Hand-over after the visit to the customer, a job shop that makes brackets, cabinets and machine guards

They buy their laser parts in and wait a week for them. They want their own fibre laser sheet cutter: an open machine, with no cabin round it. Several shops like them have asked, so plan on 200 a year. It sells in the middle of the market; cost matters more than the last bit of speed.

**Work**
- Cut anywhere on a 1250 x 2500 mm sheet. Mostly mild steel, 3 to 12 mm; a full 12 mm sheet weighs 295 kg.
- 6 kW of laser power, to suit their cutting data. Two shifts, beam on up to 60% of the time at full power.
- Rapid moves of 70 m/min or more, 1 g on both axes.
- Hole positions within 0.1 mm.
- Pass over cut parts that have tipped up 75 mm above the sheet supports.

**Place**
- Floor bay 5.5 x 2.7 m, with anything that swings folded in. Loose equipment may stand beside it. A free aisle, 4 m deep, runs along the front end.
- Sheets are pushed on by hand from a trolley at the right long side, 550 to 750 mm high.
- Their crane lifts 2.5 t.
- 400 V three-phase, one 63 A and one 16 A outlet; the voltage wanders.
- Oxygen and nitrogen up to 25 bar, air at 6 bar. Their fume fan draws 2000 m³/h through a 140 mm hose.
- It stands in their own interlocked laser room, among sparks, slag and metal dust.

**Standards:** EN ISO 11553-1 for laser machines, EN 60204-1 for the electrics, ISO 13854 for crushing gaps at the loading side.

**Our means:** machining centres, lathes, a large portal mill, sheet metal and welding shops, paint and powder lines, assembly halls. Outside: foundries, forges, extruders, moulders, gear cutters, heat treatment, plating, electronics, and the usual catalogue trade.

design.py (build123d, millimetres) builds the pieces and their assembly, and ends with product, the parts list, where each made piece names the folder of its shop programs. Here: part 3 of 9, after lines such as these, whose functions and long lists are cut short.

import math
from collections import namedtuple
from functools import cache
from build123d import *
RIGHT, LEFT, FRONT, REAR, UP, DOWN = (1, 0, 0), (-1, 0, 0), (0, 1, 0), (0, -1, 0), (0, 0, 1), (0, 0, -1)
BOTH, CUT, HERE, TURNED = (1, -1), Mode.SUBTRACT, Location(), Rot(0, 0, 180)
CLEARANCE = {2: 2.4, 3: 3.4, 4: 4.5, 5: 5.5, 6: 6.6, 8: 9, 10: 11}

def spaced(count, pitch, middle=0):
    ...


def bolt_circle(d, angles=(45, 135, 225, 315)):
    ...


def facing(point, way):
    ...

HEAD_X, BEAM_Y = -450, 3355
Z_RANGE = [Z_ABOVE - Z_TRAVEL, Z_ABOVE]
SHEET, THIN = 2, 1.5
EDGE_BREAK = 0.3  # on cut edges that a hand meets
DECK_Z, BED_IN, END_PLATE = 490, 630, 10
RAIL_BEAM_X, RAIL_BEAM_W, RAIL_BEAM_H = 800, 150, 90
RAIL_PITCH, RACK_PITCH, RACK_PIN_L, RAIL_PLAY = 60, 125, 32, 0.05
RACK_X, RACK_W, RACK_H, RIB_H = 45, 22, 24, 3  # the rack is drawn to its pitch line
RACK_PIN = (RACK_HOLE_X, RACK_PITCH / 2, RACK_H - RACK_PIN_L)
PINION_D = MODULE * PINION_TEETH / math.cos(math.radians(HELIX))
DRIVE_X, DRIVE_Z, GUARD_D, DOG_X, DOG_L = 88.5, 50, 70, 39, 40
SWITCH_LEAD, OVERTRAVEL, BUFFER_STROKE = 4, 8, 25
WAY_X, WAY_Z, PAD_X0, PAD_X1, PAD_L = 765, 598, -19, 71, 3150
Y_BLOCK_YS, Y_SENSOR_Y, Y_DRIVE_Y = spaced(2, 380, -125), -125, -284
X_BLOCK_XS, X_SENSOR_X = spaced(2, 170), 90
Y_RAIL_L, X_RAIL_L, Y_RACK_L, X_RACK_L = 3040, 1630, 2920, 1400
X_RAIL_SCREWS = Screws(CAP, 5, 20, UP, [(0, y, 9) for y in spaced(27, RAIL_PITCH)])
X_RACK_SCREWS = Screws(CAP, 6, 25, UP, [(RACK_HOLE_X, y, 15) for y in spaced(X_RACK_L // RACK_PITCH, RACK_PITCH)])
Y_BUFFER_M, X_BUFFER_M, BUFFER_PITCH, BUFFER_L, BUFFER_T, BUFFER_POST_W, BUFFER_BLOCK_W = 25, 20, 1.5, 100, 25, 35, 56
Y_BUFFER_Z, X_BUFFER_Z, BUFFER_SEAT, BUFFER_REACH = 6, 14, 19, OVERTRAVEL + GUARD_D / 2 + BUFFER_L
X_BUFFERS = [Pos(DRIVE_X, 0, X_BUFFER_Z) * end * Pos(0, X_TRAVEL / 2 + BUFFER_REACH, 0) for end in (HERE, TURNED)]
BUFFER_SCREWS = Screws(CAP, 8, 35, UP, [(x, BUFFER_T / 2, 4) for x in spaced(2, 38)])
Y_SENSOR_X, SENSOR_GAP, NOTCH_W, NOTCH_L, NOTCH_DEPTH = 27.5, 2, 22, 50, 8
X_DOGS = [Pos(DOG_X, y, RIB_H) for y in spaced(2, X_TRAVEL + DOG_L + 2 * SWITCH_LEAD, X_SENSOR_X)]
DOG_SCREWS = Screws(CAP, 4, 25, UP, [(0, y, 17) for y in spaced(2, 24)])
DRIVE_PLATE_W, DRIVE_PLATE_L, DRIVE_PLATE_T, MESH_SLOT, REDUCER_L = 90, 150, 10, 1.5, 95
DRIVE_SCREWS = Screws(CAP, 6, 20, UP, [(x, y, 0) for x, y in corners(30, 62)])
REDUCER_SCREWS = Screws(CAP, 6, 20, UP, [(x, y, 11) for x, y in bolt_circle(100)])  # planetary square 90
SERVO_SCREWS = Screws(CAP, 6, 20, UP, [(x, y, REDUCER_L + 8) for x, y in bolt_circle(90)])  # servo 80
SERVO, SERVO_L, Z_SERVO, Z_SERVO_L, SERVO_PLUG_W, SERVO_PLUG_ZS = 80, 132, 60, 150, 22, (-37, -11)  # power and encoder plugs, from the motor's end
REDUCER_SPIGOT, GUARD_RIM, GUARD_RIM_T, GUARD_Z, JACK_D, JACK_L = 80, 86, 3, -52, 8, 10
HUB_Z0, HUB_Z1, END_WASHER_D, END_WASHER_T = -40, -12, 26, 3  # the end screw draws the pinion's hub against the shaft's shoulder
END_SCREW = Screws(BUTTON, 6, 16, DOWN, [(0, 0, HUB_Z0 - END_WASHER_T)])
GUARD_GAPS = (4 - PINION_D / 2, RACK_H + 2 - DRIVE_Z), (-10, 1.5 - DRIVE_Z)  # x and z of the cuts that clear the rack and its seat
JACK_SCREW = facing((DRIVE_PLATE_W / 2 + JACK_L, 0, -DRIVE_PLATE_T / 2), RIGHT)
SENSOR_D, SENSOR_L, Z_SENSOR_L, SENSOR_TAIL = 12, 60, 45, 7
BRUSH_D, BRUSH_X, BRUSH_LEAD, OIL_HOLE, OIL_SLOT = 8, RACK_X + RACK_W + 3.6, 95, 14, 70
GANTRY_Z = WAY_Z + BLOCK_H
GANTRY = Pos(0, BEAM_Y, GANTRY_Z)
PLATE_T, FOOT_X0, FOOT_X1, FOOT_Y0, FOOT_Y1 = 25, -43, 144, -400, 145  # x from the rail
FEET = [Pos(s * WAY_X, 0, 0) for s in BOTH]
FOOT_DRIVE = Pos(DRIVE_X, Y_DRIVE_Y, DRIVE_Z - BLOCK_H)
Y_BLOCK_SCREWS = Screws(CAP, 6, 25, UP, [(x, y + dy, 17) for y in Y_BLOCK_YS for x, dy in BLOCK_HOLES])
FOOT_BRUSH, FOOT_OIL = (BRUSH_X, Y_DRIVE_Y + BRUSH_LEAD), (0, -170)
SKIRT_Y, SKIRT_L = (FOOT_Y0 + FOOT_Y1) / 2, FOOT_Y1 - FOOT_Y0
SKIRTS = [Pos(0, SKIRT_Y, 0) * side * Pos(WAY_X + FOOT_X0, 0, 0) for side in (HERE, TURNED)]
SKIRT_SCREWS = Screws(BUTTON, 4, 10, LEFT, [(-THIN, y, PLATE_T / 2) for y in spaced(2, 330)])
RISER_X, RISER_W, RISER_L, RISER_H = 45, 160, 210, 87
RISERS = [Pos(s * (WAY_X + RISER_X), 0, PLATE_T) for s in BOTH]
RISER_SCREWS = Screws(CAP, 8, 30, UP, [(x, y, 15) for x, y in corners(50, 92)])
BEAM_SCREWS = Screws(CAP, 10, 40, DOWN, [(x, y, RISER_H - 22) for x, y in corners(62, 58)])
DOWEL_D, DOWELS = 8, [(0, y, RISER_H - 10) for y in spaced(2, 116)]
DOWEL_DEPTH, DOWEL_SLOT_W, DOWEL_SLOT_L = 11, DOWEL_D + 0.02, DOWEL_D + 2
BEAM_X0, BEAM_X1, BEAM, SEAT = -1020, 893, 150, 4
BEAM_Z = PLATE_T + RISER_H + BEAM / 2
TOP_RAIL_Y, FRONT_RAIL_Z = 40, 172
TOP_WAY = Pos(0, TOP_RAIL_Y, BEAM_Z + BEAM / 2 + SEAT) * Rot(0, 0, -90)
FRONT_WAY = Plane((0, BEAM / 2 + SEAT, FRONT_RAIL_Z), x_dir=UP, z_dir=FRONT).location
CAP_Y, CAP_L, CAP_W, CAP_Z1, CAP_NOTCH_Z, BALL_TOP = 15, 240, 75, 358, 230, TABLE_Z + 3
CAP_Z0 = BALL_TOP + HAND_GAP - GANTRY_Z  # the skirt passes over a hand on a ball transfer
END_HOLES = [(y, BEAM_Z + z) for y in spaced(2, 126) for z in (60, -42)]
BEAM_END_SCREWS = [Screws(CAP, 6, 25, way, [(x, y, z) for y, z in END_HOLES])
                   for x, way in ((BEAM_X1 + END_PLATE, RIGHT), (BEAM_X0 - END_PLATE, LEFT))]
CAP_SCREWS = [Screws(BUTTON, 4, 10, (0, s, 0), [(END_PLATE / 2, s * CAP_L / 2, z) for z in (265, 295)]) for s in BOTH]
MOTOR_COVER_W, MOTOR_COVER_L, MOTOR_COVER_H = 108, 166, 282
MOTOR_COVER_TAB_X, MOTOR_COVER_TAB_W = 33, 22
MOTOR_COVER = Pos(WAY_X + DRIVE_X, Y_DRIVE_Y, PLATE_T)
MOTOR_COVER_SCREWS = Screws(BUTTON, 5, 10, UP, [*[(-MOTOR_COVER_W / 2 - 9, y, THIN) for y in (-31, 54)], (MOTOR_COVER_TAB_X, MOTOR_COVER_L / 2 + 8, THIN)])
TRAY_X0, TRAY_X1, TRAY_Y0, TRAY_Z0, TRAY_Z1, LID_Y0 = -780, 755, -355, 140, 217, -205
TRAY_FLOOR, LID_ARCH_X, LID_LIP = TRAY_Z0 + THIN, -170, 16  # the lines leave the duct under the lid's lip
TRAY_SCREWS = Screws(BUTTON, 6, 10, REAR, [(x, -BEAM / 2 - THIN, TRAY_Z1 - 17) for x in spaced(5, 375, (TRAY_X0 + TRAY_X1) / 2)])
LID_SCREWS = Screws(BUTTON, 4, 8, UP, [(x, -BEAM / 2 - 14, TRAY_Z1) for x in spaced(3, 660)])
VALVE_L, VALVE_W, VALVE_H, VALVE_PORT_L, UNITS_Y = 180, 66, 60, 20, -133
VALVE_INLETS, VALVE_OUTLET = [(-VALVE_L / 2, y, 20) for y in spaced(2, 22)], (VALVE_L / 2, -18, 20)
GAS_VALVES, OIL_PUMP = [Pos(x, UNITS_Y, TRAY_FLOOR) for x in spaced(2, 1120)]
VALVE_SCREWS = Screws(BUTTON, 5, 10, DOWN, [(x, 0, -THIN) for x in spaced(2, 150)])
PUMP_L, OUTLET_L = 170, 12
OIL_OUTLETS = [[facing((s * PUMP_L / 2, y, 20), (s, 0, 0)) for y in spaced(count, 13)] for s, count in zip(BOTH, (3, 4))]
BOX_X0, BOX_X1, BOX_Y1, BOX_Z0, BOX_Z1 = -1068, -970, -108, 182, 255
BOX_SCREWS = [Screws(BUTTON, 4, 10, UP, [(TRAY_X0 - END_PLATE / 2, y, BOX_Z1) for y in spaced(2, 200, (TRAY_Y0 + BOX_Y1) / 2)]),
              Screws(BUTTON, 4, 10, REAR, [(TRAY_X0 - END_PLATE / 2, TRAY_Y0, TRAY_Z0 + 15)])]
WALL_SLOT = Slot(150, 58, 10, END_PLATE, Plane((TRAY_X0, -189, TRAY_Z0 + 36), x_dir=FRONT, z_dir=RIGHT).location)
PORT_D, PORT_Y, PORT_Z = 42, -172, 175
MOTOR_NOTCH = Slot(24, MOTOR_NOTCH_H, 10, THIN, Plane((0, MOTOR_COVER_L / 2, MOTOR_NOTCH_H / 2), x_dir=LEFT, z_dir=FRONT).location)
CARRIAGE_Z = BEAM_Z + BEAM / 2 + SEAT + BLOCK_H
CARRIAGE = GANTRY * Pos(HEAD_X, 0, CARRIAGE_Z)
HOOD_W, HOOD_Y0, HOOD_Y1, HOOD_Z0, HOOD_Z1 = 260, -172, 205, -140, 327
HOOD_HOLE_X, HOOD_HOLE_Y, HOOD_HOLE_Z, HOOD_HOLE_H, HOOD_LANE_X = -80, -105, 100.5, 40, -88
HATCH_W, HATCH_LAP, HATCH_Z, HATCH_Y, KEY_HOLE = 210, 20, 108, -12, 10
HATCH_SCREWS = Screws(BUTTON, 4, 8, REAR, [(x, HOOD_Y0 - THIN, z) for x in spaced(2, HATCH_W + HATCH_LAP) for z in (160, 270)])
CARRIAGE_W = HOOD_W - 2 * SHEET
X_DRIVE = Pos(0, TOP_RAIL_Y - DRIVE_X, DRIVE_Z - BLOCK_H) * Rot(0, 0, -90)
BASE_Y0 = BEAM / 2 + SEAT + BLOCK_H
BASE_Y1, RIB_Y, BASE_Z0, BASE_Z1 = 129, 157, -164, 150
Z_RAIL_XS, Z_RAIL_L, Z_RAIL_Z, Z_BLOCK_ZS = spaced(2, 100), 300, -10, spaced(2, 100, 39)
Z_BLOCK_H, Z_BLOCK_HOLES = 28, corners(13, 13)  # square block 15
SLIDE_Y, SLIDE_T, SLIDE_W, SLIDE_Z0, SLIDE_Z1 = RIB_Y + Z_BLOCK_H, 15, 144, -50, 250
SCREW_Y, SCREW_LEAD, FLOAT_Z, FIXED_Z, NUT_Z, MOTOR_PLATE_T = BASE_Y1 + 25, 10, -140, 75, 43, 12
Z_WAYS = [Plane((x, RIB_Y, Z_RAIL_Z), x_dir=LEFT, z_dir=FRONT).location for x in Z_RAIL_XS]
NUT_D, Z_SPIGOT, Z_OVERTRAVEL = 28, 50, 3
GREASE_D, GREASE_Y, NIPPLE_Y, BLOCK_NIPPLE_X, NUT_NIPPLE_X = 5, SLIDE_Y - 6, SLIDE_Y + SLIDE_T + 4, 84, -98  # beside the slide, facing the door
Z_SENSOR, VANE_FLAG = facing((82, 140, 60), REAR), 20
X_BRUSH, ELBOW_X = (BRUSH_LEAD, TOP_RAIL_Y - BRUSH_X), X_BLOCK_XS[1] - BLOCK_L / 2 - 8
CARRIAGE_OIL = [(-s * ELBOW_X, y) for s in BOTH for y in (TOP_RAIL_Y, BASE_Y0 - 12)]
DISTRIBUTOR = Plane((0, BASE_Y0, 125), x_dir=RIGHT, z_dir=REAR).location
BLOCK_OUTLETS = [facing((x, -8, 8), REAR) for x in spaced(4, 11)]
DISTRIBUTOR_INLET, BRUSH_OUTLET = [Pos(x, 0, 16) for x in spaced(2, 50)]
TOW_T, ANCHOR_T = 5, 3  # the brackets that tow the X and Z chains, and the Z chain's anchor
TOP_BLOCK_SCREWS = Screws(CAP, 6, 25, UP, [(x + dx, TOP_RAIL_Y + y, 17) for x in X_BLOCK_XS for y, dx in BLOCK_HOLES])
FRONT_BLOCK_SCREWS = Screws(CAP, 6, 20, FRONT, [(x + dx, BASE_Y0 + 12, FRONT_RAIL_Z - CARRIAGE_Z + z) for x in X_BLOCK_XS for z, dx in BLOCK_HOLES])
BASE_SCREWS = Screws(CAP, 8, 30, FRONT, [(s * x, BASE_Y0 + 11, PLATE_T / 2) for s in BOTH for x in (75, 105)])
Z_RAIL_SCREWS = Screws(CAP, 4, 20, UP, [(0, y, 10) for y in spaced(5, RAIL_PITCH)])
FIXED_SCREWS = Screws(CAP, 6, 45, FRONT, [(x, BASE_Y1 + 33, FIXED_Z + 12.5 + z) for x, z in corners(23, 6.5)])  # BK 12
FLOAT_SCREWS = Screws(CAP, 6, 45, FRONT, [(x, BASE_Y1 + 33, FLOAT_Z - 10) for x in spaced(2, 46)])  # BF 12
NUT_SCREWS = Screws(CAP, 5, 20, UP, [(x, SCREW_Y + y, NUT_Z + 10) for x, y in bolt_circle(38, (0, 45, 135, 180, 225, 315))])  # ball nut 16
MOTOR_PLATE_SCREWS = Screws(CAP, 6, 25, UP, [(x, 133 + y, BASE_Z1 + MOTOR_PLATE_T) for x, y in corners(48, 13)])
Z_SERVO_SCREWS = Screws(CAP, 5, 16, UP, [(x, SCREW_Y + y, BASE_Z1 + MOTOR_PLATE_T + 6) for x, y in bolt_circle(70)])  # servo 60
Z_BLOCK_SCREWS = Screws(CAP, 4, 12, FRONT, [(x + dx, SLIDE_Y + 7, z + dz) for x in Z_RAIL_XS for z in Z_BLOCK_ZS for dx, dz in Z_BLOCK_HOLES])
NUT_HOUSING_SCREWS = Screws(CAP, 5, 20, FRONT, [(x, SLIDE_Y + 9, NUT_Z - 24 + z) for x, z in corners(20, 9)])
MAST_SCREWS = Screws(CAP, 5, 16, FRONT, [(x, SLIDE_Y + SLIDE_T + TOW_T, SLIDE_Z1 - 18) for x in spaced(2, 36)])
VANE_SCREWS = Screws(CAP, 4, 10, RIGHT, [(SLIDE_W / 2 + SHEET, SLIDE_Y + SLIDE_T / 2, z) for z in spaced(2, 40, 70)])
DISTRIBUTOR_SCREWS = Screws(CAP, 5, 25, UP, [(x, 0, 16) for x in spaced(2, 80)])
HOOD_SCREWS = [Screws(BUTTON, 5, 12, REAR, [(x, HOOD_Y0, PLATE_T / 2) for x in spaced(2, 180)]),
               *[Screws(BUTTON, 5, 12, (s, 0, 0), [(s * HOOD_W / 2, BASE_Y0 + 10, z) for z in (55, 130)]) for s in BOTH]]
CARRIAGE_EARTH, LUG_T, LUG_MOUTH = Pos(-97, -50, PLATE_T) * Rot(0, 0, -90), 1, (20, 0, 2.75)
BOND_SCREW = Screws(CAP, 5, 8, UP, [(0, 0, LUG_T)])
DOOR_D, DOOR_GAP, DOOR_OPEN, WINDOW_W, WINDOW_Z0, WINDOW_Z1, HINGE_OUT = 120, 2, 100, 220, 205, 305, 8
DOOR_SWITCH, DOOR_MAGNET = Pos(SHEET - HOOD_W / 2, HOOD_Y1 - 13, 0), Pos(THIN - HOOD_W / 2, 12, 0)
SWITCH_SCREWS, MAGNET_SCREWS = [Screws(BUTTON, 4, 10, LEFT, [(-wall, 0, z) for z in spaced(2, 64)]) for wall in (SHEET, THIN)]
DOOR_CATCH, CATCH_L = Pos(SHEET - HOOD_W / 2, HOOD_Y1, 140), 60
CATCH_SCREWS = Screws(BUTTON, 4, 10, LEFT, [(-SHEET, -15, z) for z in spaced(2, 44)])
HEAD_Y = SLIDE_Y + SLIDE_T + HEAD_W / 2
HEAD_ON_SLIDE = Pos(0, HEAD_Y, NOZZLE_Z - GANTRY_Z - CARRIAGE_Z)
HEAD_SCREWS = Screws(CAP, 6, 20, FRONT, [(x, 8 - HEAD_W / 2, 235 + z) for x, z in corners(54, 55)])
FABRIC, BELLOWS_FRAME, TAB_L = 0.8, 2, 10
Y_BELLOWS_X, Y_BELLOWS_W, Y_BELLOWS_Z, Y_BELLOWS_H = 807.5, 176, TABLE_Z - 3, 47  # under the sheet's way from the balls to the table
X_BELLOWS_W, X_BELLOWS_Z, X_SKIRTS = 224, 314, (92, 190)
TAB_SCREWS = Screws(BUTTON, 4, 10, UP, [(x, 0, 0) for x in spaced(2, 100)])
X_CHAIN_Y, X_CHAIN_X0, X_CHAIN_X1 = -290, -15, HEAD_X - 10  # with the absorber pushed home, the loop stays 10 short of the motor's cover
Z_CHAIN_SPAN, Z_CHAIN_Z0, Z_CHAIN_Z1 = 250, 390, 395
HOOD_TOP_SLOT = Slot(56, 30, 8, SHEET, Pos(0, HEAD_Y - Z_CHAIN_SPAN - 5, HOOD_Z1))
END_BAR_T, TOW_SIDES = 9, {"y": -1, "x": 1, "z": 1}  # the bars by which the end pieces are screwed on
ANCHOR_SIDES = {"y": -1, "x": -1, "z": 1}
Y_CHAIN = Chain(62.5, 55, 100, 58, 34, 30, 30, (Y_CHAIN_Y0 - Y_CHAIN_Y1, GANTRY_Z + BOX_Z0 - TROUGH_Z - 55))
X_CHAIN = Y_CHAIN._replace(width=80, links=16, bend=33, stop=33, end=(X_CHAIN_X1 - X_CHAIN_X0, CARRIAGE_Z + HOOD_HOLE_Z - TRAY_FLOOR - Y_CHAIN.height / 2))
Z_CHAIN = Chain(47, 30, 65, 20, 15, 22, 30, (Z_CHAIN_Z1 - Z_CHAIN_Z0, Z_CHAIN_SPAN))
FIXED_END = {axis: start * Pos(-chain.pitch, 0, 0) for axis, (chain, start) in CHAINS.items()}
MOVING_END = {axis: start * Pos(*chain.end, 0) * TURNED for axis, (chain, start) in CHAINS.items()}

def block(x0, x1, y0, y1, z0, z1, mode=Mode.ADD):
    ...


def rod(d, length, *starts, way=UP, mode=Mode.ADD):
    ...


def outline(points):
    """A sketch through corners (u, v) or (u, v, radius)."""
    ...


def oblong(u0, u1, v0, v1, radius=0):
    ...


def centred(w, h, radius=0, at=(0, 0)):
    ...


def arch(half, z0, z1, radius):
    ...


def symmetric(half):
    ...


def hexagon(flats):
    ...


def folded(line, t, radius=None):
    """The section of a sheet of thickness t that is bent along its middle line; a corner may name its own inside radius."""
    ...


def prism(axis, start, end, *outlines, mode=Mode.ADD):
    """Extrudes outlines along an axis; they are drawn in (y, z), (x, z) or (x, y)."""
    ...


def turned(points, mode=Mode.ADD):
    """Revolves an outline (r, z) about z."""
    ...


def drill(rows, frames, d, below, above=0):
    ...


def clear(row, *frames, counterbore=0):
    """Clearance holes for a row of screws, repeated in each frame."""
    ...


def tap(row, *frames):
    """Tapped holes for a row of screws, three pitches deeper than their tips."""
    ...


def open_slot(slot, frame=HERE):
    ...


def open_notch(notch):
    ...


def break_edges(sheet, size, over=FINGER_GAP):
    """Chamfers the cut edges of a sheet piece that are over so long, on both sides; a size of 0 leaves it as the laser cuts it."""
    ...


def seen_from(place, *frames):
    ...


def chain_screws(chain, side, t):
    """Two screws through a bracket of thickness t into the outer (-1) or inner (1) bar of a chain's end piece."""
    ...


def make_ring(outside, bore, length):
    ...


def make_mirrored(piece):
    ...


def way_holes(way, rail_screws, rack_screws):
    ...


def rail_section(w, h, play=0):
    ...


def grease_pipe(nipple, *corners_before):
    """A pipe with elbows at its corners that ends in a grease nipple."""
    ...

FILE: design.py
def make_z_block():
    with BuildPart() as carriage:
        block(-16.5, 16.5, -30.5, 30.5, 4.3, Z_BLOCK_H - 0.5)
        block(-17, 17, -20, 20, 4.3, Z_BLOCK_H)
        prism("y", -31, 31, rail_section(15, 15, RAIL_PLAY), mode=CUT)
        rod(4, 7, *[(x, y, Z_BLOCK_H) for x, y in Z_BLOCK_HOLES], way=DOWN, mode=CUT)
        x, z = Z_RAIL_XS[1] - BLOCK_NIPPLE_X, GREASE_Y - RIB_Y
        grease_pipe(Pos(x, 34, NIPPLE_Y - RIB_Y), (0, 30, z), (0, 34, z), (x, 34, z))
    return carriage.part


def make_rack(length, screws):
    with BuildPart() as rack:
        block(RACK_X, RACK_X + RACK_W, -length / 2, length / 2, 0, RACK_H)
        clear(screws, counterbore=RACK_H)
        rod(DOWEL_D, RACK_PIN_L, RACK_PIN, mode=CUT)
    return rack.part


def make_buffer_post():
    """Stands on the rail beam, against the side of the way pad."""
    with BuildPart() as post:
        block(-BUFFER_POST_W / 2, BUFFER_POST_W / 2, 0, BUFFER_T, DECK_Z + RAIL_BEAM_H - WAY_Z - Y_BUFFER_Z, BUFFER_POST_W / 2)
        rod(Y_BUFFER_M, BUFFER_T, way=FRONT, mode=CUT)  # M25 x 1.5
    return post.part


def make_buffer_block():
    """A slot across the beam's top takes its thrust."""
    with BuildPart() as stop:
        block(-BUFFER_BLOCK_W / 2, BUFFER_BLOCK_W / 2, 0, BUFFER_T, -BUFFER_SEAT, 13)
        clear(BUFFER_SCREWS, counterbore=10)
        rod(X_BUFFER_M, BUFFER_T, way=FRONT, mode=CUT)  # M20 x 1.5
    return stop.part


def make_buffer(d, flats):
    """A hydraulic shock absorber with its lock nut."""
    button, r, stem, face = BUFFER_L - 10, d / 2, 0.15 * d, 0.4 * d
    with BuildPart() as buffer:
        turned([(0, -BUFFER_T), (r, -BUFFER_T), (r, button - BUFFER_STROKE), (stem, button - BUFFER_STROKE), (stem, button), (face, button), (face, BUFFER_L, 1), (0, BUFFER_L)])
        prism("z", 0, 6, hexagon(flats))
    return buffer.part


def make_limit_dog():
    with BuildPart() as dog:
        block(-5, 5, -DOG_L / 2, DOG_L / 2, 0, 25)
        clear(DOG_SCREWS, counterbore=10)
    return dog.part


def make_limit_sensor(length):
    with BuildPart() as sensor:
        rod(SENSOR_D, length)  # sensor M12
        rod(8, length + SENSOR_TAIL)
    return sensor.part


def make_drive_plate():
    """Its slots let the pinion be pushed into mesh."""
    with BuildPart() as plate:
        prism("z", -DRIVE_PLATE_T, 0, centred(DRIVE_PLATE_W, DRIVE_PLATE_L, 10))
        Hole(REDUCER_SPIGOT / 2)  # planetary square 90 mount
        tap(REDUCER_SCREWS)
        with BuildSketch():
            with Locations(*DRIVE_SCREWS.points):
                SlotCenterToCenter(2 * MESH_SLOT, CLEARANCE[DRIVE_SCREWS.d])
        extrude(amount=-DRIVE_PLATE_T, mode=CUT)
    return plate.part


def drive_seat(drive):
    """The pocket in which a drive plate slides, with the seat of the pinion's guard and the thread of the jack screw."""
    seat = drive * Pos(0, 0, -DRIVE_PLATE_T)
    extrude(seat * outline(centred(DRIVE_PLATE_W + 2 * MESH_SLOT, DRIVE_PLATE_L + 1, 10)), amount=PLATE_T, mode=CUT)
    with Locations(seat):
        CounterBoreHole(GUARD_D / 2, GUARD_RIM / 2 + 0.5, GUARD_RIM_T)
    tap(DRIVE_SCREWS, drive)
    with Locations(drive * JACK_SCREW):
        rod(JACK_D, 2 * JACK_L, (0, 0, -JACK_L), mode=CUT)
        rod(CLEARANCE[JACK_D], 100, (0, 0, 5), mode=CUT)


def make_pinion_guard():
    """A steel cup round the pinion, cut away where the rack passes; it is the striker for the shock absorbers, and the drive plate holds its rim down."""
    top, rim, r, floor = -DRIVE_PLATE_T, -DRIVE_PLATE_T - GUARD_RIM_T, GUARD_D / 2 + 0.02, GUARD_Z + 3
    with BuildPart() as guard:
        turned([(0, GUARD_Z), (r - 0.5, GUARD_Z), (r - 0.5, top - 12), (r, top - 10), (r, rim), (GUARD_RIM / 2, rim), (GUARD_RIM / 2, top), (27, top),
                (27, floor), (0, floor)])
        for x, z in GUARD_GAPS:
            block(-GUARD_D, x, -GUARD_D, GUARD_D, GUARD_Z, z, CUT)
    return guard.part


def make_oil_brush():
    """Its bristles run along the rack's teeth."""
    with BuildPart() as brush:
        turned([(0, -PLATE_T - 26), (3.5, -PLATE_T - 26), (3, -PLATE_T), (BRUSH_D / 2, -PLATE_T), (BRUSH_D / 2, 18), (0, 18)])
        prism("z", 0, 6, hexagon(11))
    return brush.part


def make_reducer_case():
    with BuildPart() as case:
        prism("z", 0, 11, centred(90, 90, 8))
        prism("z", REDUCER_L - 22, REDUCER_L, centred(80, 80, 6))
        rod(79.96, REDUCER_L, (0, 0, -9))
        turned([(0, -9), (12.55, -9), (12.55, 9.9), (20, 9.9), (20, 20.1), (0, 20.1)], CUT)
        turned([(0, 49.9), (20, 49.9), (20, 55.1), (16.05, 55.1), (16.05, REDUCER_L - 3.5), (35, REDUCER_L - 3.5), (35, REDUCER_L), (0, REDUCER_L)], CUT)
        Hole(12.2 / 2)
        clear(REDUCER_SCREWS)
        tap(SERVO_SCREWS)
    return case.part


def make_reducer_output():
    with BuildPart() as shaft:
        turned([(0, HUB_Z0 + 0.5), (9.5, HUB_Z0 + 0.5), (10, HUB_Z0 + 1), (10, HUB_Z1), (12.5, HUB_Z1), (12.5, 10), (19.9, 10), (19.9, 20), (0, 20)])
        block(6.5, 12.5, -3, 3, HUB_Z0 + 2, HUB_Z1 - 1)  # key 6 x 6
        tap(END_SCREW)
    return shaft.part


def make_reducer_input():
    with BuildPart() as hub:
        turned([(0, 20.5), (6, 20.5), (6, 50), (19.9, 50), (19.9, 55), (16, 55), (16, 88), (9.5, 88), (9.5, 58), (0, 58)])
        block(0, 12.3, -3, 3, 58, 88, CUT)
    return hub.part


def make_pinion():
    """Drawn to its pitch circle."""
    with BuildPart() as pinion:
        turned([(10, -48), (PINION_D / 2, -48), (PINION_D / 2, -24), (18, -24), (18, HUB_Z1), (10, HUB_Z1)])
        rod(END_WASHER_D + 2, 8, (0, 0, HUB_Z0), way=DOWN, mode=CUT)
        block(0, 12.8, -3, 3, HUB_Z0, HUB_Z1, CUT)  # keyed hub 20
    return pinion.part


def make_pinion_washer():
    return make_ring(END_WASHER_D, CLEARANCE[END_SCREW.d], END_WASHER_T)


def make_servo_case(size, flange, length, spigot, circle, hole, shaft):
    with BuildPart() as case:
        prism("z", 0, length - 22, centred(size, size, 4))
        prism("z", flange, length, *[centred(18, 18, 5, at) for at in bolt_circle(circle + 8)], mode=CUT)
        rod(size - 14, 22, (0, 0, length - 22))  # encoder
        rod(spigot - 0.04, 3, way=DOWN)
        prism("y", 0, size / 2 + 12, *[centred(SERVO_PLUG_W, 16, 0, (0, length + z)) for z in SERVO_PLUG_ZS])
        rod(hole, flange, *[(x, y, 0) for x, y in bolt_circle(circle)], mode=CUT)
        turned([(0, -3), (shaft / 2 + 0.05, -3), (shaft / 2 + 0.05, 19.9), (shaft + 0.5, 19.9), (shaft + 0.5, 70.1), (0, 70.1)], CUT)
    return case.part


def make_servo_shaft(d, length, key):
    with BuildPart() as shaft:
        turned([(0, -length), (d / 2, -length), (d / 2, 20), (d, 20), (d, 70), (0, 70)])
        if key:
            block(d / 2 - 3.5, d / 2 + 2.5, -key / 2, key / 2, 2 - length, -8)
    return shaft.part


# ---- Gantry
def tab_seat(middle):
    """A rebate for the tab of a bellows, whose end face lies at the given place and looks along +y."""
    extrude(middle * Pos(0, 0, -BELLOWS_FRAME) * outline(arch(70, 1, -TAB_L - 0.5, 9)), amount=PLATE_T, mode=CUT)
    tap(TAB_SCREWS, middle * Pos(0, -TAB_L / 2, 0))


def make_foot_plate(cover_holes=True):
    with BuildPart() as foot:
        block(FOOT_X0, FOOT_X1, FOOT_Y0, FOOT_Y1, 0, PLATE_T)
        clear(Y_BLOCK_SCREWS, counterbore=PLATE_T)
        drive_seat(FOOT_DRIVE)
        tap(RISER_SCREWS, Pos(RISER_X, 0, PLATE_T))
        rod(SENSOR_D, PLATE_T, (Y_SENSOR_X, Y_SENSOR_Y, 0), mode=CUT)  # M12 x 1
        rod(BRUSH_D, PLATE_T, FOOT_BRUSH, mode=CUT)  # M8
        with BuildSketch(Pos(FOOT_OIL)):
            SlotOverall(OIL_SLOT, OIL_HOLE, rotation=90)
        extrude(amount=PLATE_T, mode=CUT)
        tap(SKIRT_SCREWS, *seen_from(FEET[0], SKIRTS[0]))
        for y, side in ((FOOT_Y1, HERE), (FOOT_Y0, TURNED)):
            tab_seat(Pos(Y_BELLOWS_X - WAY_X, y, Y_BELLOWS_Z - GANTRY_Z) * side)
        if cover_holes:
            tap(MOTOR_COVER_SCREWS, *seen_from(FEET[0], MOTOR_COVER))
    return foot.part


def make_left_foot_plate():
    return make_mirrored(make_foot_plate(cover_holes=False))


def make_way_skirt():
    """Keeps sparks off rail and rack between the two bellows."""
    with BuildPart() as skirt:
        prism("x", -THIN, 0, oblong(-SKIRT_L / 2, SKIRT_L / 2, Y_BELLOWS_Z - Y_BELLOWS_H - GANTRY_Z, PLATE_T - 3, 3))
        clear(SKIRT_SCREWS)
    return skirt.part


def make_riser():
    """The beam's rear dowel places it; the front one lies in a slot, and only keeps it square."""
    rear, front = [(x, y, RISER_H) for x, y, _ in DOWELS]
    with BuildPart() as riser:
        prism("x", -RISER_W / 2, RISER_W / 2, symmetric([(RISER_L / 2, 0), (RISER_L / 2, 15), (BEAM / 2, 15), (BEAM / 2, RISER_H)]))
        for s in BOTH:
            prism("y", s * 30, s * BEAM / 2, *[centred(40, 44, 9, (x, 44)) for x in spaced(2, 52)], mode=CUT)
        clear(RISER_SCREWS)
        clear(BEAM_SCREWS, counterbore=RISER_H)
        rod(DOWEL_D, DOWEL_DEPTH, rear, way=DOWN, mode=CUT)
        with BuildSketch(Pos(front)):
            SlotOverall(DOWEL_SLOT_L, DOWEL_SLOT_W, rotation=90)
        extrude(amount=-DOWEL_DEPTH, mode=CUT)
    return riser.part


def beam_section(top_stock=0, front_stock=0):
    """An extrusion with a central tube and eight ribs; its two seats may stand higher by their stock."""
    half, rail = BEAM / 2, FRONT_RAIL_Z - BEAM_Z
    top, front = half + SEAT + top_stock, half + SEAT + front_stock
    with BuildSketch() as section:
        add(outline([(-half, -half, 3), (half, -half, 3), (half, rail - 16), (front, rail - 16), (front, rail + 16), (half, rail + 16), (half, half, 3),
                     (TOP_RAIL_Y + 23, half), (TOP_RAIL_Y + 23, top), (TOP_RAIL_Y - 70, top), (TOP_RAIL_Y - 70, half), (-half, half, 3)]))
        add(outline([(-44, -68), (44, -68), (54, -32), (62, -28), (62, 48), (50, 61), (-50, 61), (-67, 46), (-67, -28), (-54, -32)]), mode=CUT)
        for angle in range(0, 180, 45):
            Rectangle(140 if angle % 90 == 0 else 170, 3, rotation=angle)
        Circle(25)
        Circle(22, mode=CUT)
    return section.sketch


def buffer_slots():
    return [centred(BUFFER_T + 0.1, BUFFER_BLOCK_W + 16, 7, (x, y)) for x, y, _ in [(TOP_WAY * buffer * Pos(0, BUFFER_T / 2, 0)).position for buffer in X_BUFFERS]]


def make_beam():
    middle, top = Pos(0, 0, BEAM_Z), BEAM / 2 + SEAT
    with BuildPart() as beam:
        extrude(Plane.YZ.offset(BEAM_X0) * beam_section(), amount=BEAM_X1 - BEAM_X0)
        block(-X_RAIL_L / 2, X_RAIL_L / 2, TOP_RAIL_Y - RACK_X, TOP_RAIL_Y - 10, top, top + RIB_H)
        way_holes(*seen_from(middle, TOP_WAY), X_RAIL_SCREWS, X_RACK_SCREWS)
        prism("z", top + X_BUFFER_Z - BUFFER_SEAT, top, *buffer_slots(), mode=CUT)
        for row, places in ((BUFFER_SCREWS, X_BUFFERS), (DOG_SCREWS, X_DOGS)):
            tap(row, *seen_from(middle, *[TOP_WAY * place for place in places]))
        tap(X_RAIL_SCREWS, *seen_from(middle, FRONT_WAY))
        tap(BEAM_SCREWS, *seen_from(middle, *RISERS))
        with Locations(*seen_from(middle, *RISERS)):
            rod(DOWEL_D, 21, *DOWELS, mode=CUT)
        for row in (TRAY_SCREWS, *BEAM_END_SCREWS):
            tap(row, *seen_from(middle))
    return beam.part


def make_beam_end_plate():
    with BuildPart() as plate:
        block(0, END_PLATE, THIN - CAP_L / 2, CAP_L / 2 - THIN, BEAM_Z - BEAM / 2, X_BELLOWS_Z - BELLOWS_FRAME)
        rod(CLEARANCE[6], END_PLATE, *[(0, y - CAP_Y, z) for y, z in END_HOLES], way=RIGHT, mode=CUT)
        tap(TAB_SCREWS, Pos(END_PLATE / 2, 0, X_BELLOWS_Z) * Rot(0, 0, 90))
        for row in CAP_SCREWS:
            tap(row)
    return plate.part


def make_end_cap(edge_break=EDGE_BREAK):
    wall, face = (CAP_L - THIN) / 2, CAP_W - 5 - THIN / 2
    with BuildPart() as cap:
        prism("z", CAP_Z0, CAP_Z1 - THIN, folded([(-5, -wall), (face, -wall), (face, wall), (-5, wall)], THIN))
        block(-5, 15, -CAP_L, CAP_L, CAP_Z0, CAP_NOTCH_Z, CUT)
        for row in CAP_SCREWS:
            clear(row)
        break_edges(cap.part, edge_break)
    return cap.part


def make_end_cap_top(edge_break=EDGE_BREAK):
    with BuildPart() as top:
        prism("y", -CAP_L / 2, CAP_L / 2, folded([(-6.5 - THIN / 2, X_BELLOWS_Z + 5), (-6.5 - THIN / 2, CAP_Z1 - THIN / 2), (CAP_W - 5, CAP_Z1 - THIN / 2)], THIN))
        break_edges(top.part, edge_break)
    return top.part

def make_motor_cover(edge_break=EDGE_BREAK):
    """Its notch is open below, so that it lifts off the motor with both cables plugged in."""
    x, y = (MOTOR_COVER_W - THIN) / 2, (MOTOR_COVER_L - THIN) / 2
    with BuildPart() as cover:
        prism("z", 0, MOTOR_COVER_H - THIN, folded([(2.25 - x, -y), (x, -y), (x, y), (2.25 - x, y)], THIN))
        block(*spaced(2, MOTOR_COVER_TAB_W + 4, MOTOR_COVER_TAB_X), y - THIN, y + THIN, 0, 5, CUT)  # bend relief
        prism("x", *spaced(2, MOTOR_COVER_TAB_W, MOTOR_COVER_TAB_X), folded([(y, 10), (y, THIN / 2), (y + 18, THIN / 2)], THIN))
        clear(MOTOR_COVER_SCREWS)
        open_notch(MOTOR_NOTCH)
        break_edges(cover.part, edge_break)
    return cover.part


def make_motor_cover_top(edge_break=EDGE_BREAK):
    x = (THIN - MOTOR_COVER_W) / 2
    with BuildPart() as top:
        prism("y", -MOTOR_COVER_L / 2, MOTOR_COVER_L / 2,
              folded([(x - 22, THIN / 2), (x, THIN / 2), (x, MOTOR_COVER_H - THIN / 2), (MOTOR_COVER_W / 2, MOTOR_COVER_H - THIN / 2)], THIN))
        clear(MOTOR_COVER_SCREWS)
        break_edges(top.part, edge_break)
    return top.part


def make_cable_tray(edge_break=EDGE_BREAK):
    """The X chain rolls in its open rear half; the front half is the duct for valves, pump and lines."""
    rear, front, floor, top = TRAY_Y0 + THIN / 2, -BEAM / 2 - THIN / 2, TRAY_Z0 + THIN / 2, TRAY_Z1 - 1.5 * THIN
    with BuildPart() as tray:
        prism("x", TRAY_X0, TRAY_X1 - THIN, folded([(rear, TRAY_Z1), (rear, floor), (front, floor), (front, top), (front - 22, top)], THIN, 2.5))
        clear(TRAY_SCREWS)
        clear(VALVE_SCREWS, GAS_VALVES, OIL_PUMP)
        clear(chain_screws(X_CHAIN, -1, THIN), *seen_from(GANTRY, FIXED_END["x"]))
        rod(20, THIN, OIL_PUMP.position, way=DOWN, mode=CUT)  # for the pump's filling nipple
        drill(LID_SCREWS, (), 5.4, 5)  # for clinch nuts
        break_edges(tray.part, edge_break)
    return tray.part


def make_gas_valves():
    """Solenoid valves for oxygen and nitrogen and the proportional valve, on one manifold."""
    with BuildPart() as valves:
        prism("z", 0, 28, centred(VALVE_L, VALVE_W, 3))
        prism("z", 28, VALVE_H, *[centred(42, 42, 5, (x, 0)) for x in spaced(3, 55)])
        rod(14, VALVE_PORT_L, *VALVE_INLETS, way=LEFT)
        rod(14, VALVE_PORT_L, VALVE_OUTLET, way=RIGHT)
        tap(VALVE_SCREWS)
    return valves.part


def make_oil_pump():
    """A timed pump with its tank and seven metering outlets; it is filled from below."""
    with BuildPart() as pump:
        prism("z", 0, 28, centred(PUMP_L, VALVE_W, 4))
        prism("z", 28, 70, centred(116, 64, 8, (-26, 0)), centred(48, 48, 4, (58, 0)))
        with Locations(*OIL_OUTLETS[0], *OIL_OUTLETS[1]):
            rod(9, OUTLET_L)
        rod(10, 12, way=DOWN)
        tap(VALVE_SCREWS)
    return pump.part


def make_tray_end(edge_break=EDGE_BREAK):
    """Low where the X chain swings over it."""
    sill = TRAY_Z0 + 30
    with BuildPart() as end:
        prism("x", 0, THIN, [(TRAY_Y0, TRAY_Z0, 4), (-BEAM / 2, TRAY_Z0, 4), (-BEAM / 2, TRAY_Z1, 4), (LID_Y0, TRAY_Z1, 4), (LID_Y0, sill, 4), (TRAY_Y0, sill, 4)])
        rod(PORT_D, THIN, (0, PORT_Y, PORT_Z), way=RIGHT, mode=CUT)
        break_edges(end.part, edge_break)
    return end.part


def make_tray_lid(edge_break=EDGE_BREAK):
    """Its folded edge stands on the tray's floor and parts the duct from the chain."""
    wall, top, lip = LID_Y0 + THIN / 2, TRAY_Z1 - THIN / 2, TRAY_Z1 - LID_LIP
    with BuildPart() as lid:
        prism("x", TRAY_X0 + 0.5, TRAY_X1 - THIN - 0.5, folded([(wall, TRAY_FLOOR), (wall, top), (-BEAM / 2, top)], THIN, 2.5))
        prism("y", LID_Y0, LID_Y0 + THIN, [(TRAY_X0, TRAY_Z0), (LID_ARCH_X, TRAY_Z0), (LID_ARCH_X, lip, 15), (TRAY_X0, lip)], mode=CUT)
        clear(LID_SCREWS)
        break_edges(lid.part, edge_break)
    return lid.part


def make_chain_box(edge_break=EDGE_BREAK):
    """Tows the Y chain, and lifts off the left Y motor with all lines left in place."""
    rear, front, top = TRAY_Y0 + THIN / 2, BOX_Y1 - THIN / 2, BOX_Z1 - THIN / 2
    with BuildPart() as box:
        prism("x", BOX_X0 + THIN, TRAY_X0, folded([(rear, TRAY_Z0), (rear, top), (front, top), (front, TRAY_Z0)], THIN))
        block(BOX_X0, BOX_X1, TRAY_Y0, BOX_Y1, TRAY_Z0, BOX_Z0, CUT)
        block(TRAY_X0 - END_PLATE, TRAY_X0, BOX_Y1 - THIN, BOX_Y1, TRAY_Z0, TRAY_Z1 + 1, CUT)
        for row in BOX_SCREWS:
            clear(row)
        break_edges(box.part, edge_break)
    return box.part


def make_chain_box_floor(edge_break=EDGE_BREAK):
    x, z = BOX_X0 + THIN / 2, BOX_Z0 + THIN / 2
    with BuildPart() as floor:
        prism("y", TRAY_Y0 + THIN, BOX_Y1 - THIN, folded([(x, BOX_Z1), (x, z), (BOX_X1, z)], THIN))
        clear(chain_screws(Y_CHAIN, -1, THIN), *seen_from(GANTRY, MOVING_END["y"]))
        break_edges(floor.part, edge_break)
    return floor.part


def make_chain_box_wall():
    """Closes and stiffens the tray's left end; the chain box is screwed to its edges."""
    rear, front, top = TRAY_Y0 + THIN, BOX_Y1 - THIN - 0.5, BOX_Z1 - THIN
    with BuildPart() as wall:
        prism("x", -END_PLATE, 0, [(rear, TRAY_Z0), (-BEAM / 2, TRAY_Z0), (-BEAM / 2, TRAY_Z1), (front, TRAY_Z1), (front, top, 3), (rear, top, 3)])
        for row in BOX_SCREWS:
            tap(row, Pos(-TRAY_X0, 0, 0))
        open_slot(WALL_SLOT, Pos(-TRAY_X0, 0, 0))
    return wall.part


def make_bellows(width, skirts, length, folds, flank):
    """A pleated way cover that runs along y from 0, its ridges at z = 0; each end frame has a tab that is screwed down."""
    right, left = skirts

    def section(inset, t):
        x = width / 2 - inset
        return [(x, -right), (x, -inset), (-x, -inset), (-x, -left), (t - x, -left), (t - x, -inset - t), (x - t, -inset - t), (x - t, -right)]

    step = (length - 2 * BELLOWS_FRAME) / (2 * folds)
    depth = math.sqrt(flank ** 2 - step ** 2)
    pleats = [Wire.make_polygon([(x, BELLOWS_FRAME + k * step, z) for x, z in section(0 if k % 2 else depth, FABRIC)]) for k in range(2 * folds + 1)]
    with BuildPart() as bellows:
        add(Solid.make_loft(pleats, ruled=True))
        for end, s in ((0, 1), (length, -1)):
            prism("y", end, end + s * BELLOWS_FRAME, section(0, depth + 1))
            block(-60, 60, end, end - s * TAB_L, -BELLOWS_FRAME, 0)
            clear(TAB_SCREWS, Pos(0, end - s * TAB_L / 2, 0))
    return bellows.part


def make_chain_link(chain, pins=True, eyes=True, foot=-1):
    """Its inner cheeks carry the pins at the origin; its outer cheeks take the next link's. The chain curls toward +y.
    The inner crossbar hinges at one cheek and snaps in at the other, so that lines are laid in with their plugs on.
    An end piece lacks one pair, and is screwed on by a thick outer (-1) or inner (1) bar."""
    p, r, side = chain.pitch, chain.height / 2, chain.width / 2
    with BuildPart() as link:
        for s in BOTH:
            prism("z", s * (side - 8), s * (side - 4.2), oblong(0, p - r - 0.5, -r, r))
            prism("z", s * (side - 4), s * side, oblong(r + 0.5, p, -r, r))
            if pins:
                rod(2 * r, 3.8, (0, 0, s * (side - 8)), way=(0, 0, s))
            if eyes:
                rod(2 * r, 4, (p, 0, s * (side - 4)), way=(0, 0, s))
            block(r + 0.5, p - r - 0.5, -r, r, s * (side - 9), s * side)
        block((p - chain.lid) / 2, (p + chain.lid) / 2, -r, 4 - r, 8.3 - side, side - 8.3)
        block(p / 2 - 7, p / 2 + 7, r - 4, r, 8.3 - side, side - 8.3)
        if pins:
            Hole(0.25 * r)
        if eyes:
            with Locations((p, 0)):
                Hole(0.4 * r + 0.2)
        if pins and eyes:
            prism("y", r - 4, r, centred(8, 1.5, 0, (p / 2, side - 10)), mode=CUT)  # for the blade that opens the crossbar
        else:
            block(p / 2 - 7, p / 2 + 7, foot * r, foot * (r - END_BAR_T), 8.3 - side, side - 8.3)
            drill(chain_screws(chain, foot, 0), (), 4, END_BAR_T)
            prism("y", -r, r, *[centred(5, 2.5, 0, (p / 2, z)) for z in (-21, *spaced(3, 8), 21)], mode=CUT)  # for the ties that grip the lines
    return link.part


def make_chain_pin(chain):
    r = chain.height / 2
    with BuildPart() as pin:
        turned([(0, -8), (0.25 * r + 0.02, -8), (0.25 * r + 0.02, -4.2), (0.4 * r, -4.2), (0.4 * r, 0.3), (0, 0.3)])
    return pin.part


# ---- Carriage and Z axis
def make_carriage_plate():
    with BuildPart() as plate:
        prism("z", 0, PLATE_T, symmetric([(CARRIAGE_W / 2, HOOD_Y0 + SHEET, 4), (CARRIAGE_W / 2, BASE_Y0)]))
        clear(TOP_BLOCK_SCREWS, counterbore=PLATE_T)
        drive_seat(X_DRIVE)
        tap(BASE_SCREWS)
        tap(HOOD_SCREWS[0])
        tap(BOND_SCREW, CARRIAGE_EARTH)
        rod(SENSOR_D, PLATE_T, (X_SENSOR_X, TOP_RAIL_Y - DOG_X, 0), mode=CUT)  # M12 x 1
        rod(BRUSH_D, PLATE_T, X_BRUSH, mode=CUT)  # M8
        rod(OIL_HOLE, PLATE_T, *CARRIAGE_OIL, mode=CUT)
        for s in BOTH:
            tab_seat(Pos(s * CARRIAGE_W / 2, CAP_Y, X_BELLOWS_Z - CARRIAGE_Z) * Rot(0, 0, -s * 90))
    return plate.part


def make_oil_distributor():
    with BuildPart() as distributor:
        prism("z", 0, 16, centred(92, 16, 2))
        with Locations(DISTRIBUTOR_INLET, BRUSH_OUTLET, *BLOCK_OUTLETS):
            rod(9, OUTLET_L)
        clear(DISTRIBUTOR_SCREWS)
    return distributor.part


def make_z_base():
    with BuildPart() as base:
        block(-CARRIAGE_W / 2, CARRIAGE_W / 2, BASE_Y0, BASE_Y1, BASE_Z0, BASE_Z1)
        for s in BOTH:
            block(s * 38, s * 58, BASE_Y1, RIB_Y, BASE_Z0, BASE_Z1)
        for row in (FRONT_BLOCK_SCREWS, BASE_SCREWS):
            clear(row, counterbore=10)
        tap(Z_RAIL_SCREWS, *Z_WAYS)
        tap(DISTRIBUTOR_SCREWS, DISTRIBUTOR)
        for row in (FIXED_SCREWS, FLOAT_SCREWS, MOTOR_PLATE_SCREWS, *HOOD_SCREWS[1:]):
            tap(row)
        with Locations(Z_SENSOR):
            rod(SENSOR_D, 45, mode=CUT)  # M12 x 1
    return base.part


def make_screw_support(length, screws, z):
    """BK 12 or BF 12: the axis lies 25 above the base."""
    with BuildPart() as support:
        prism("z", 0, length, symmetric([(30, -25), (30, 8), (17, 8), (17, 18)]))
        turned([(0, 0), (8.55, 0), (8.55, 4.9), (11, 4.9), (11, length - 4.9), (8.55, length - 4.9), (8.55, length), (0, length)], CUT)
        clear(screws, Pos(0, -SCREW_Y, -z))
    return support.part


def make_support_race(bore, length):
    with BuildPart() as race:
        turned([(bore / 2, 0), (8.5, 0), (8.5, 5), (10.9, 5), (10.9, length - 5), (8.5, length - 5), (8.5, length), (bore / 2, length)])
    return race.part


def make_ball_screw():
    """16 x 10, with screw end 12 above the shoulder at z = 0."""
    low = FLOAT_Z - FIXED_Z
    with BuildPart() as screw:
        turned([(0, low - 18), (5, low - 18), (5, low), (8, low), (8, 0), (6, 0), (6, 36), (5, 36), (5, 51), (0, 51)])
    return screw.part


def make_ball_nut():
    with BuildPart() as nut:
        turned([(8.05, -47), (13.98, -47), (13.98, 0), (24, 0), (24, 10), (8.05, 10)])
        for s in BOTH:
            block(-24, 24, s * 20, s * 24, 0, 10, CUT)
        clear(NUT_SCREWS, Pos(0, -SCREW_Y, -NUT_Z))
        port, elbow = [(*bolt_circle(d, [157.5])[0], 5) for d in (46, 70)]
        grease_pipe(facing((NUT_NIPPLE_X, NIPPLE_Y - SCREW_Y, 5), FRONT), port, elbow, *[(x, GREASE_Y - SCREW_Y, 5) for x in (elbow[0], NUT_NIPPLE_X)])
    return nut.part


def make_screw_locknut():
    with BuildPart() as nut:
        prism("z", 1, 8, centred(19, 19, 3))
        rod(16, 1)
        Hole(12 / 2)
    return nut.part


def make_coupling():
    with BuildPart() as coupling:
        turned([(5, 0), (16, 0), (16, 13), (13, 13), (13, 22), (16, 22), (16, 35), (7, 35), (7, 18), (5, 18)])
    return coupling.part


def make_nut_housing():
    with BuildPart() as housing:
        block(-27, 27, -20, SLIDE_Y - SCREW_Y, -40, 0)
        Hole(NUT_D / 2)  # nut housing 16
        for row in (NUT_SCREWS, NUT_HOUSING_SCREWS):
            tap(row, Pos(0, -SCREW_Y, -NUT_Z))
    return housing.part


def make_z_motor_plate():
    with BuildPart() as plate:
        prism("z", 0, MOTOR_PLATE_T, oblong(-58, 58, BASE_Y0 - SCREW_Y, 30, 3))
        Hole(Z_SPIGOT / 2)  # servo 60 input
        clear(MOTOR_PLATE_SCREWS, Pos(0, -SCREW_Y, -BASE_Z1))
        tap(Z_SERVO_SCREWS, Pos(0, -SCREW_Y, -BASE_Z1))
    return plate.part


def make_z_slide():
    back = Pos(0, -SLIDE_Y, 0)
    with BuildPart() as slide:
        prism("y", 0, SLIDE_T, symmetric([(SLIDE_W / 2, SLIDE_Z0, 5), (SLIDE_W / 2, 145, 5), (32, 190, 10), (32, SLIDE_Z1, 5)]))
        for row in (Z_BLOCK_SCREWS, NUT_HOUSING_SCREWS):
            clear(row, back, counterbore=SLIDE_T)
        tap(MAST_SCREWS, back)
        tap(VANE_SCREWS, back)
        tap(HEAD_SCREWS, back * HEAD_ON_SLIDE)
    return slide.part


def make_z_vane():
    """A flag comes before the sensor halfway between each end of the stroke and its buffer."""
    (x, y, z), web = Z_SENSOR.position, (SLIDE_W + SHEET) / 2
    low, high = z - Z_RANGE[1] - Z_OVERTRAVEL / 2 - VANE_FLAG, z - Z_RANGE[0] + Z_OVERTRAVEL / 2
    with BuildPart() as vane:
        block(SLIDE_W / 2, SLIDE_W / 2 + SHEET, y + 25, SLIDE_Y + SLIDE_T, low, high + VANE_FLAG)
        for start in (low, high):
            prism("z", start, start + VANE_FLAG, folded([(web, y + 25), (web, y + 3), (x + 8, y + 3)], SHEET))
        prism("x", 0, SLIDE_W, centred(36, 12, 3, (y + 25, Z_BLOCK_ZS[1] + 34)), mode=CUT)  # for a grease pipe
        clear(VANE_SCREWS)
    return vane.part


def make_chain_mast():
    foot, top = SLIDE_Y + SLIDE_T + TOW_T / 2, HEAD_Y - (Z_CHAIN.height + TOW_T) / 2
    with BuildPart() as mast:
        prism("x", -30, 30, folded([(foot, SLIDE_Z1 - 36), (foot, 290), (top, 335), (top, Z_CHAIN_Z1 - 8)], TOW_T, 6))
        clear(MAST_SCREWS)
        clear(chain_screws(Z_CHAIN, 1, TOW_T), *seen_from(CARRIAGE, MOVING_END["z"]))
    return mast.part


def hood_wall(line):
    """Sheet along a line of the hood's plan, cut away over beam and bellows."""
    near, far, over = CAP_Y - X_BELLOWS_W / 2 - 3, CAP_Y + X_BELLOWS_W / 2 + 3, X_BELLOWS_Z - CARRIAGE_Z + 3
    prism("z", HOOD_Z0, HOOD_Z1 - SHEET, folded(line, SHEET))
    prism("x", -HOOD_W, HOOD_W, [(HOOD_Y0, HOOD_Z0), (far, HOOD_Z0), (far, over), (near, over), (near, 0), (HOOD_Y0, 0)], mode=CUT)
    block(-HOOD_W, HOOD_HOLE_X, HOOD_Y0, HOOD_HOLE_Y, *spaced(2, HOOD_HOLE_H, HOOD_HOLE_Z), CUT)
    drill(HATCH_SCREWS, (), 5.4, HATCH_SCREWS.length)  # for clinch nuts
    for row in HOOD_SCREWS:
        clear(row)


def hood_corner(x, y):
    """The middle line of the sheet round the hood's rear left corner."""
    side, rear = (SHEET - HOOD_W) / 2, HOOD_Y0 + SHEET / 2
    return [(x, rear), (side, rear), (side, y)]


def make_hood(edge_break=EDGE_BREAK):
    """Back and right side; the left side's short flange is butt-welded to the back."""
    side, rear = (HOOD_W - SHEET) / 2, HOOD_Y0 + SHEET / 2
    with BuildPart() as hood:
        hood_wall([(-HATCH_W / 2, rear), (side, rear), (side, HOOD_Y1)])
        prism("y", HOOD_Y0, HOOD_Y0 + SHEET, arch(HATCH_W / 2, HOOD_Z1, HATCH_Z, 8), mode=CUT)
        with Locations(X_DRIVE * JACK_SCREW):
            rod(KEY_HOLE, -HOOD_Y0, mode=CUT)
        break_edges(hood.part, edge_break)
    return hood.part


def make_hood_hatch(edge_break=EDGE_BREAK):
    back, top = HOOD_Y0 - THIN / 2, HOOD_Z1 + THIN / 2
    with BuildPart() as hatch:
        prism("x", *spaced(2, HATCH_W + 2 * HATCH_LAP), folded([(back, HATCH_Z - 10), (back, top), (HATCH_Y + 8, top)], THIN))
        extrude(HOOD_TOP_SLOT.place * outline(centred(HOOD_TOP_SLOT.w + 10, HOOD_TOP_SLOT.h + 10, 4)), amount=THIN, mode=CUT)
        prism("y", HOOD_Y0 - THIN, HOOD_Y0, oblong(-HOOD_W, HOOD_HOLE_X + 5, 0, HOOD_HOLE_Z + HOOD_HOLE_H / 2 + 5, 2), mode=CUT)
        clear(HATCH_SCREWS)
        break_edges(hatch.part, edge_break)
    return hatch.part


def make_hood_side(edge_break=EDGE_BREAK):
    with BuildPart() as side:
        hood_wall(hood_corner(-HATCH_W / 2, HOOD_Y1))
        clear(SWITCH_SCREWS, DOOR_SWITCH)
        clear(CATCH_SCREWS, DOOR_CATCH)
        break_edges(side.part, edge_break)
    return side.part


def make_hood_trim():
    """A length of edge trim round the hole in the hood's corner; its ends meet, so that it goes round lines that are laid already."""
    (low, high), flange = spaced(2, HOOD_HOLE_H, HOOD_HOLE_Z), hood_corner(HOOD_HOLE_X + 4, HOOD_HOLE_Y + 4)
    with BuildPart() as trim:
        prism("z", low - 4, high + 4, folded(flange, SHEET + 2 * THIN, SHEET - THIN))
        prism("z", low - 4, high + 4, folded(flange, SHEET), mode=CUT)
        prism("z", low, high, folded(hood_corner(HOOD_HOLE_X, HOOD_HOLE_Y), SHEET))
        block(-HOOD_W, HOOD_HOLE_X - 2, HOOD_Y0 - THIN, HOOD_HOLE_Y - 2, low + 2, high - 2, CUT)
        block(HOOD_HOLE_X - 2, 0, HOOD_Y0 - THIN, 0, *spaced(2, 0.4, HOOD_HOLE_Z), CUT)
    return trim.part


def make_hood_top(edge_break=EDGE_BREAK):
    """The Z motor lifts out through the notch in which the chain's mast runs."""
    side, rear = HOOD_W / 2, HOOD_Y0 + SHEET
    with BuildPart() as top:
        prism("z", -SHEET, 0, symmetric([(HATCH_W / 2, HATCH_Y, 8), (HATCH_W / 2, rear), (side, rear, 2), (side, HOOD_Y1), (45, HOOD_Y1), (45, BASE_Y0 - 4, 5)]))
        open_slot(HOOD_TOP_SLOT, Pos(0, 0, -HOOD_Z1))
        break_edges(top.part, edge_break)
    return top.part


def make_z_chain_bracket():
    web = HEAD_Y - Z_CHAIN_SPAN + (Z_CHAIN.height + ANCHOR_T) / 2
    with BuildPart() as bracket:
        prism("x", -30, 30, folded([(web + 40, HOOD_Z1 + ANCHOR_T / 2), (web, HOOD_Z1 + ANCHOR_T / 2), (web, Z_CHAIN_Z0 - 10)], ANCHOR_T))
        clear(chain_screws(Z_CHAIN, ANCHOR_SIDES["z"], ANCHOR_T), *seen_from(CARRIAGE, FIXED_END["z"]))
    return bracket.part


def make_x_chain_bracket():
    shelf, foot = HOOD_HOLE_Z - (X_CHAIN.height + TOW_T) / 2, HOOD_Y0 - TOW_T / 2
    with BuildPart() as bracket:
        prism("x", X_CHAIN_X1 - HEAD_X - 60, X_CHAIN_X1 - HEAD_X - 10, folded([(X_CHAIN_Y - 40, shelf), (foot, shelf), (foot, PLATE_T)], TOW_T, 6))
        clear(chain_screws(X_CHAIN, 1, TOW_T), *seen_from(CARRIAGE, MOVING_END["x"]))
    return bracket.part


def make_head_door(edge_break=EDGE_BREAK):
    """A tab on its free edge shuts on the magnetic catch."""
    side, face, tab = (HOOD_W - THIN) / 2, DOOR_D - THIN / 2, (THIN - DOOR_GAP) / 2
    with BuildPart() as door:
        prism("z", HOOD_Z0, HOOD_Z1, folded([(-side, -DOOR_GAP / 2), (-side, face), (side, face), (side, DOOR_GAP / 2)], THIN))
        prism("y", DOOR_D - THIN, DOOR_D, oblong(-WINDOW_W / 2, WINDOW_W / 2, WINDOW_Z0, WINDOW_Z1, 6), mode=CUT)
        block(-HOOD_W / 2, 0, -DOOR_GAP, 4, *spaced(2, CATCH_L + 4, DOOR_CATCH.position.Z), CUT)  # bend relief
        prism("z", *spaced(2, CATCH_L, DOOR_CATCH.position.Z), folded([(-side, 10), (-side, tab), (20 - side, tab)], THIN))
        clear(MAGNET_SCREWS, DOOR_MAGNET)
        break_edges(door.part, edge_break)
    return door.part


def make_switch_half(screws):
    """The coded safety switch or its actuator."""
    with BuildPart() as half:
        prism("x", 0, 18, centred(25, 84, 3))
        tap(screws)
    return half.part


def make_door_catch():
    """Holds 90 N; at 1 g along both axes the door pulls with 24 N."""
    with BuildPart() as catch:
        prism("x", 0, 16, oblong(-25, -1.5, -CATCH_L / 2, CATCH_L / 2, 2))
        prism("y", -1.5, 0, *[centred(2, CATCH_L - 12, 0, (x, 0)) for x in spaced(2, 8, 8)])  # floating pole plates
        tap(CATCH_SCREWS)
    return catch.part


def make_door_pane():
    with BuildPart() as pane:
        prism("y", -3, 0, centred(WINDOW_W + 24, WINDOW_Z1 - WINDOW_Z0 + 24, 6))
    return pane.part


def make_hinge_pin(reach):
    """The lower half of a weld-on hinge; its leaf lies on a face at x = -reach."""
    with BuildPart() as half:
        turned([(0, -30), (6, -30), (6, 0), (3, 0), (3, 20), (0, 20)])
        prism("z", -30, -0.5, [(-reach, -20), (3 - reach, -20), (0, -5), (0, -1), (-reach, -1)])
    return half.part


def make_hinge_eye(reach):
    with BuildPart() as half:
        rod(12, 30)
        prism("z", 0.5, 30, [(-reach, 20), (3 - reach, 20), (0, 5), (0, 1), (-reach, 1)])
        rod(6.1, 22, mode=CUT)
    return half.part
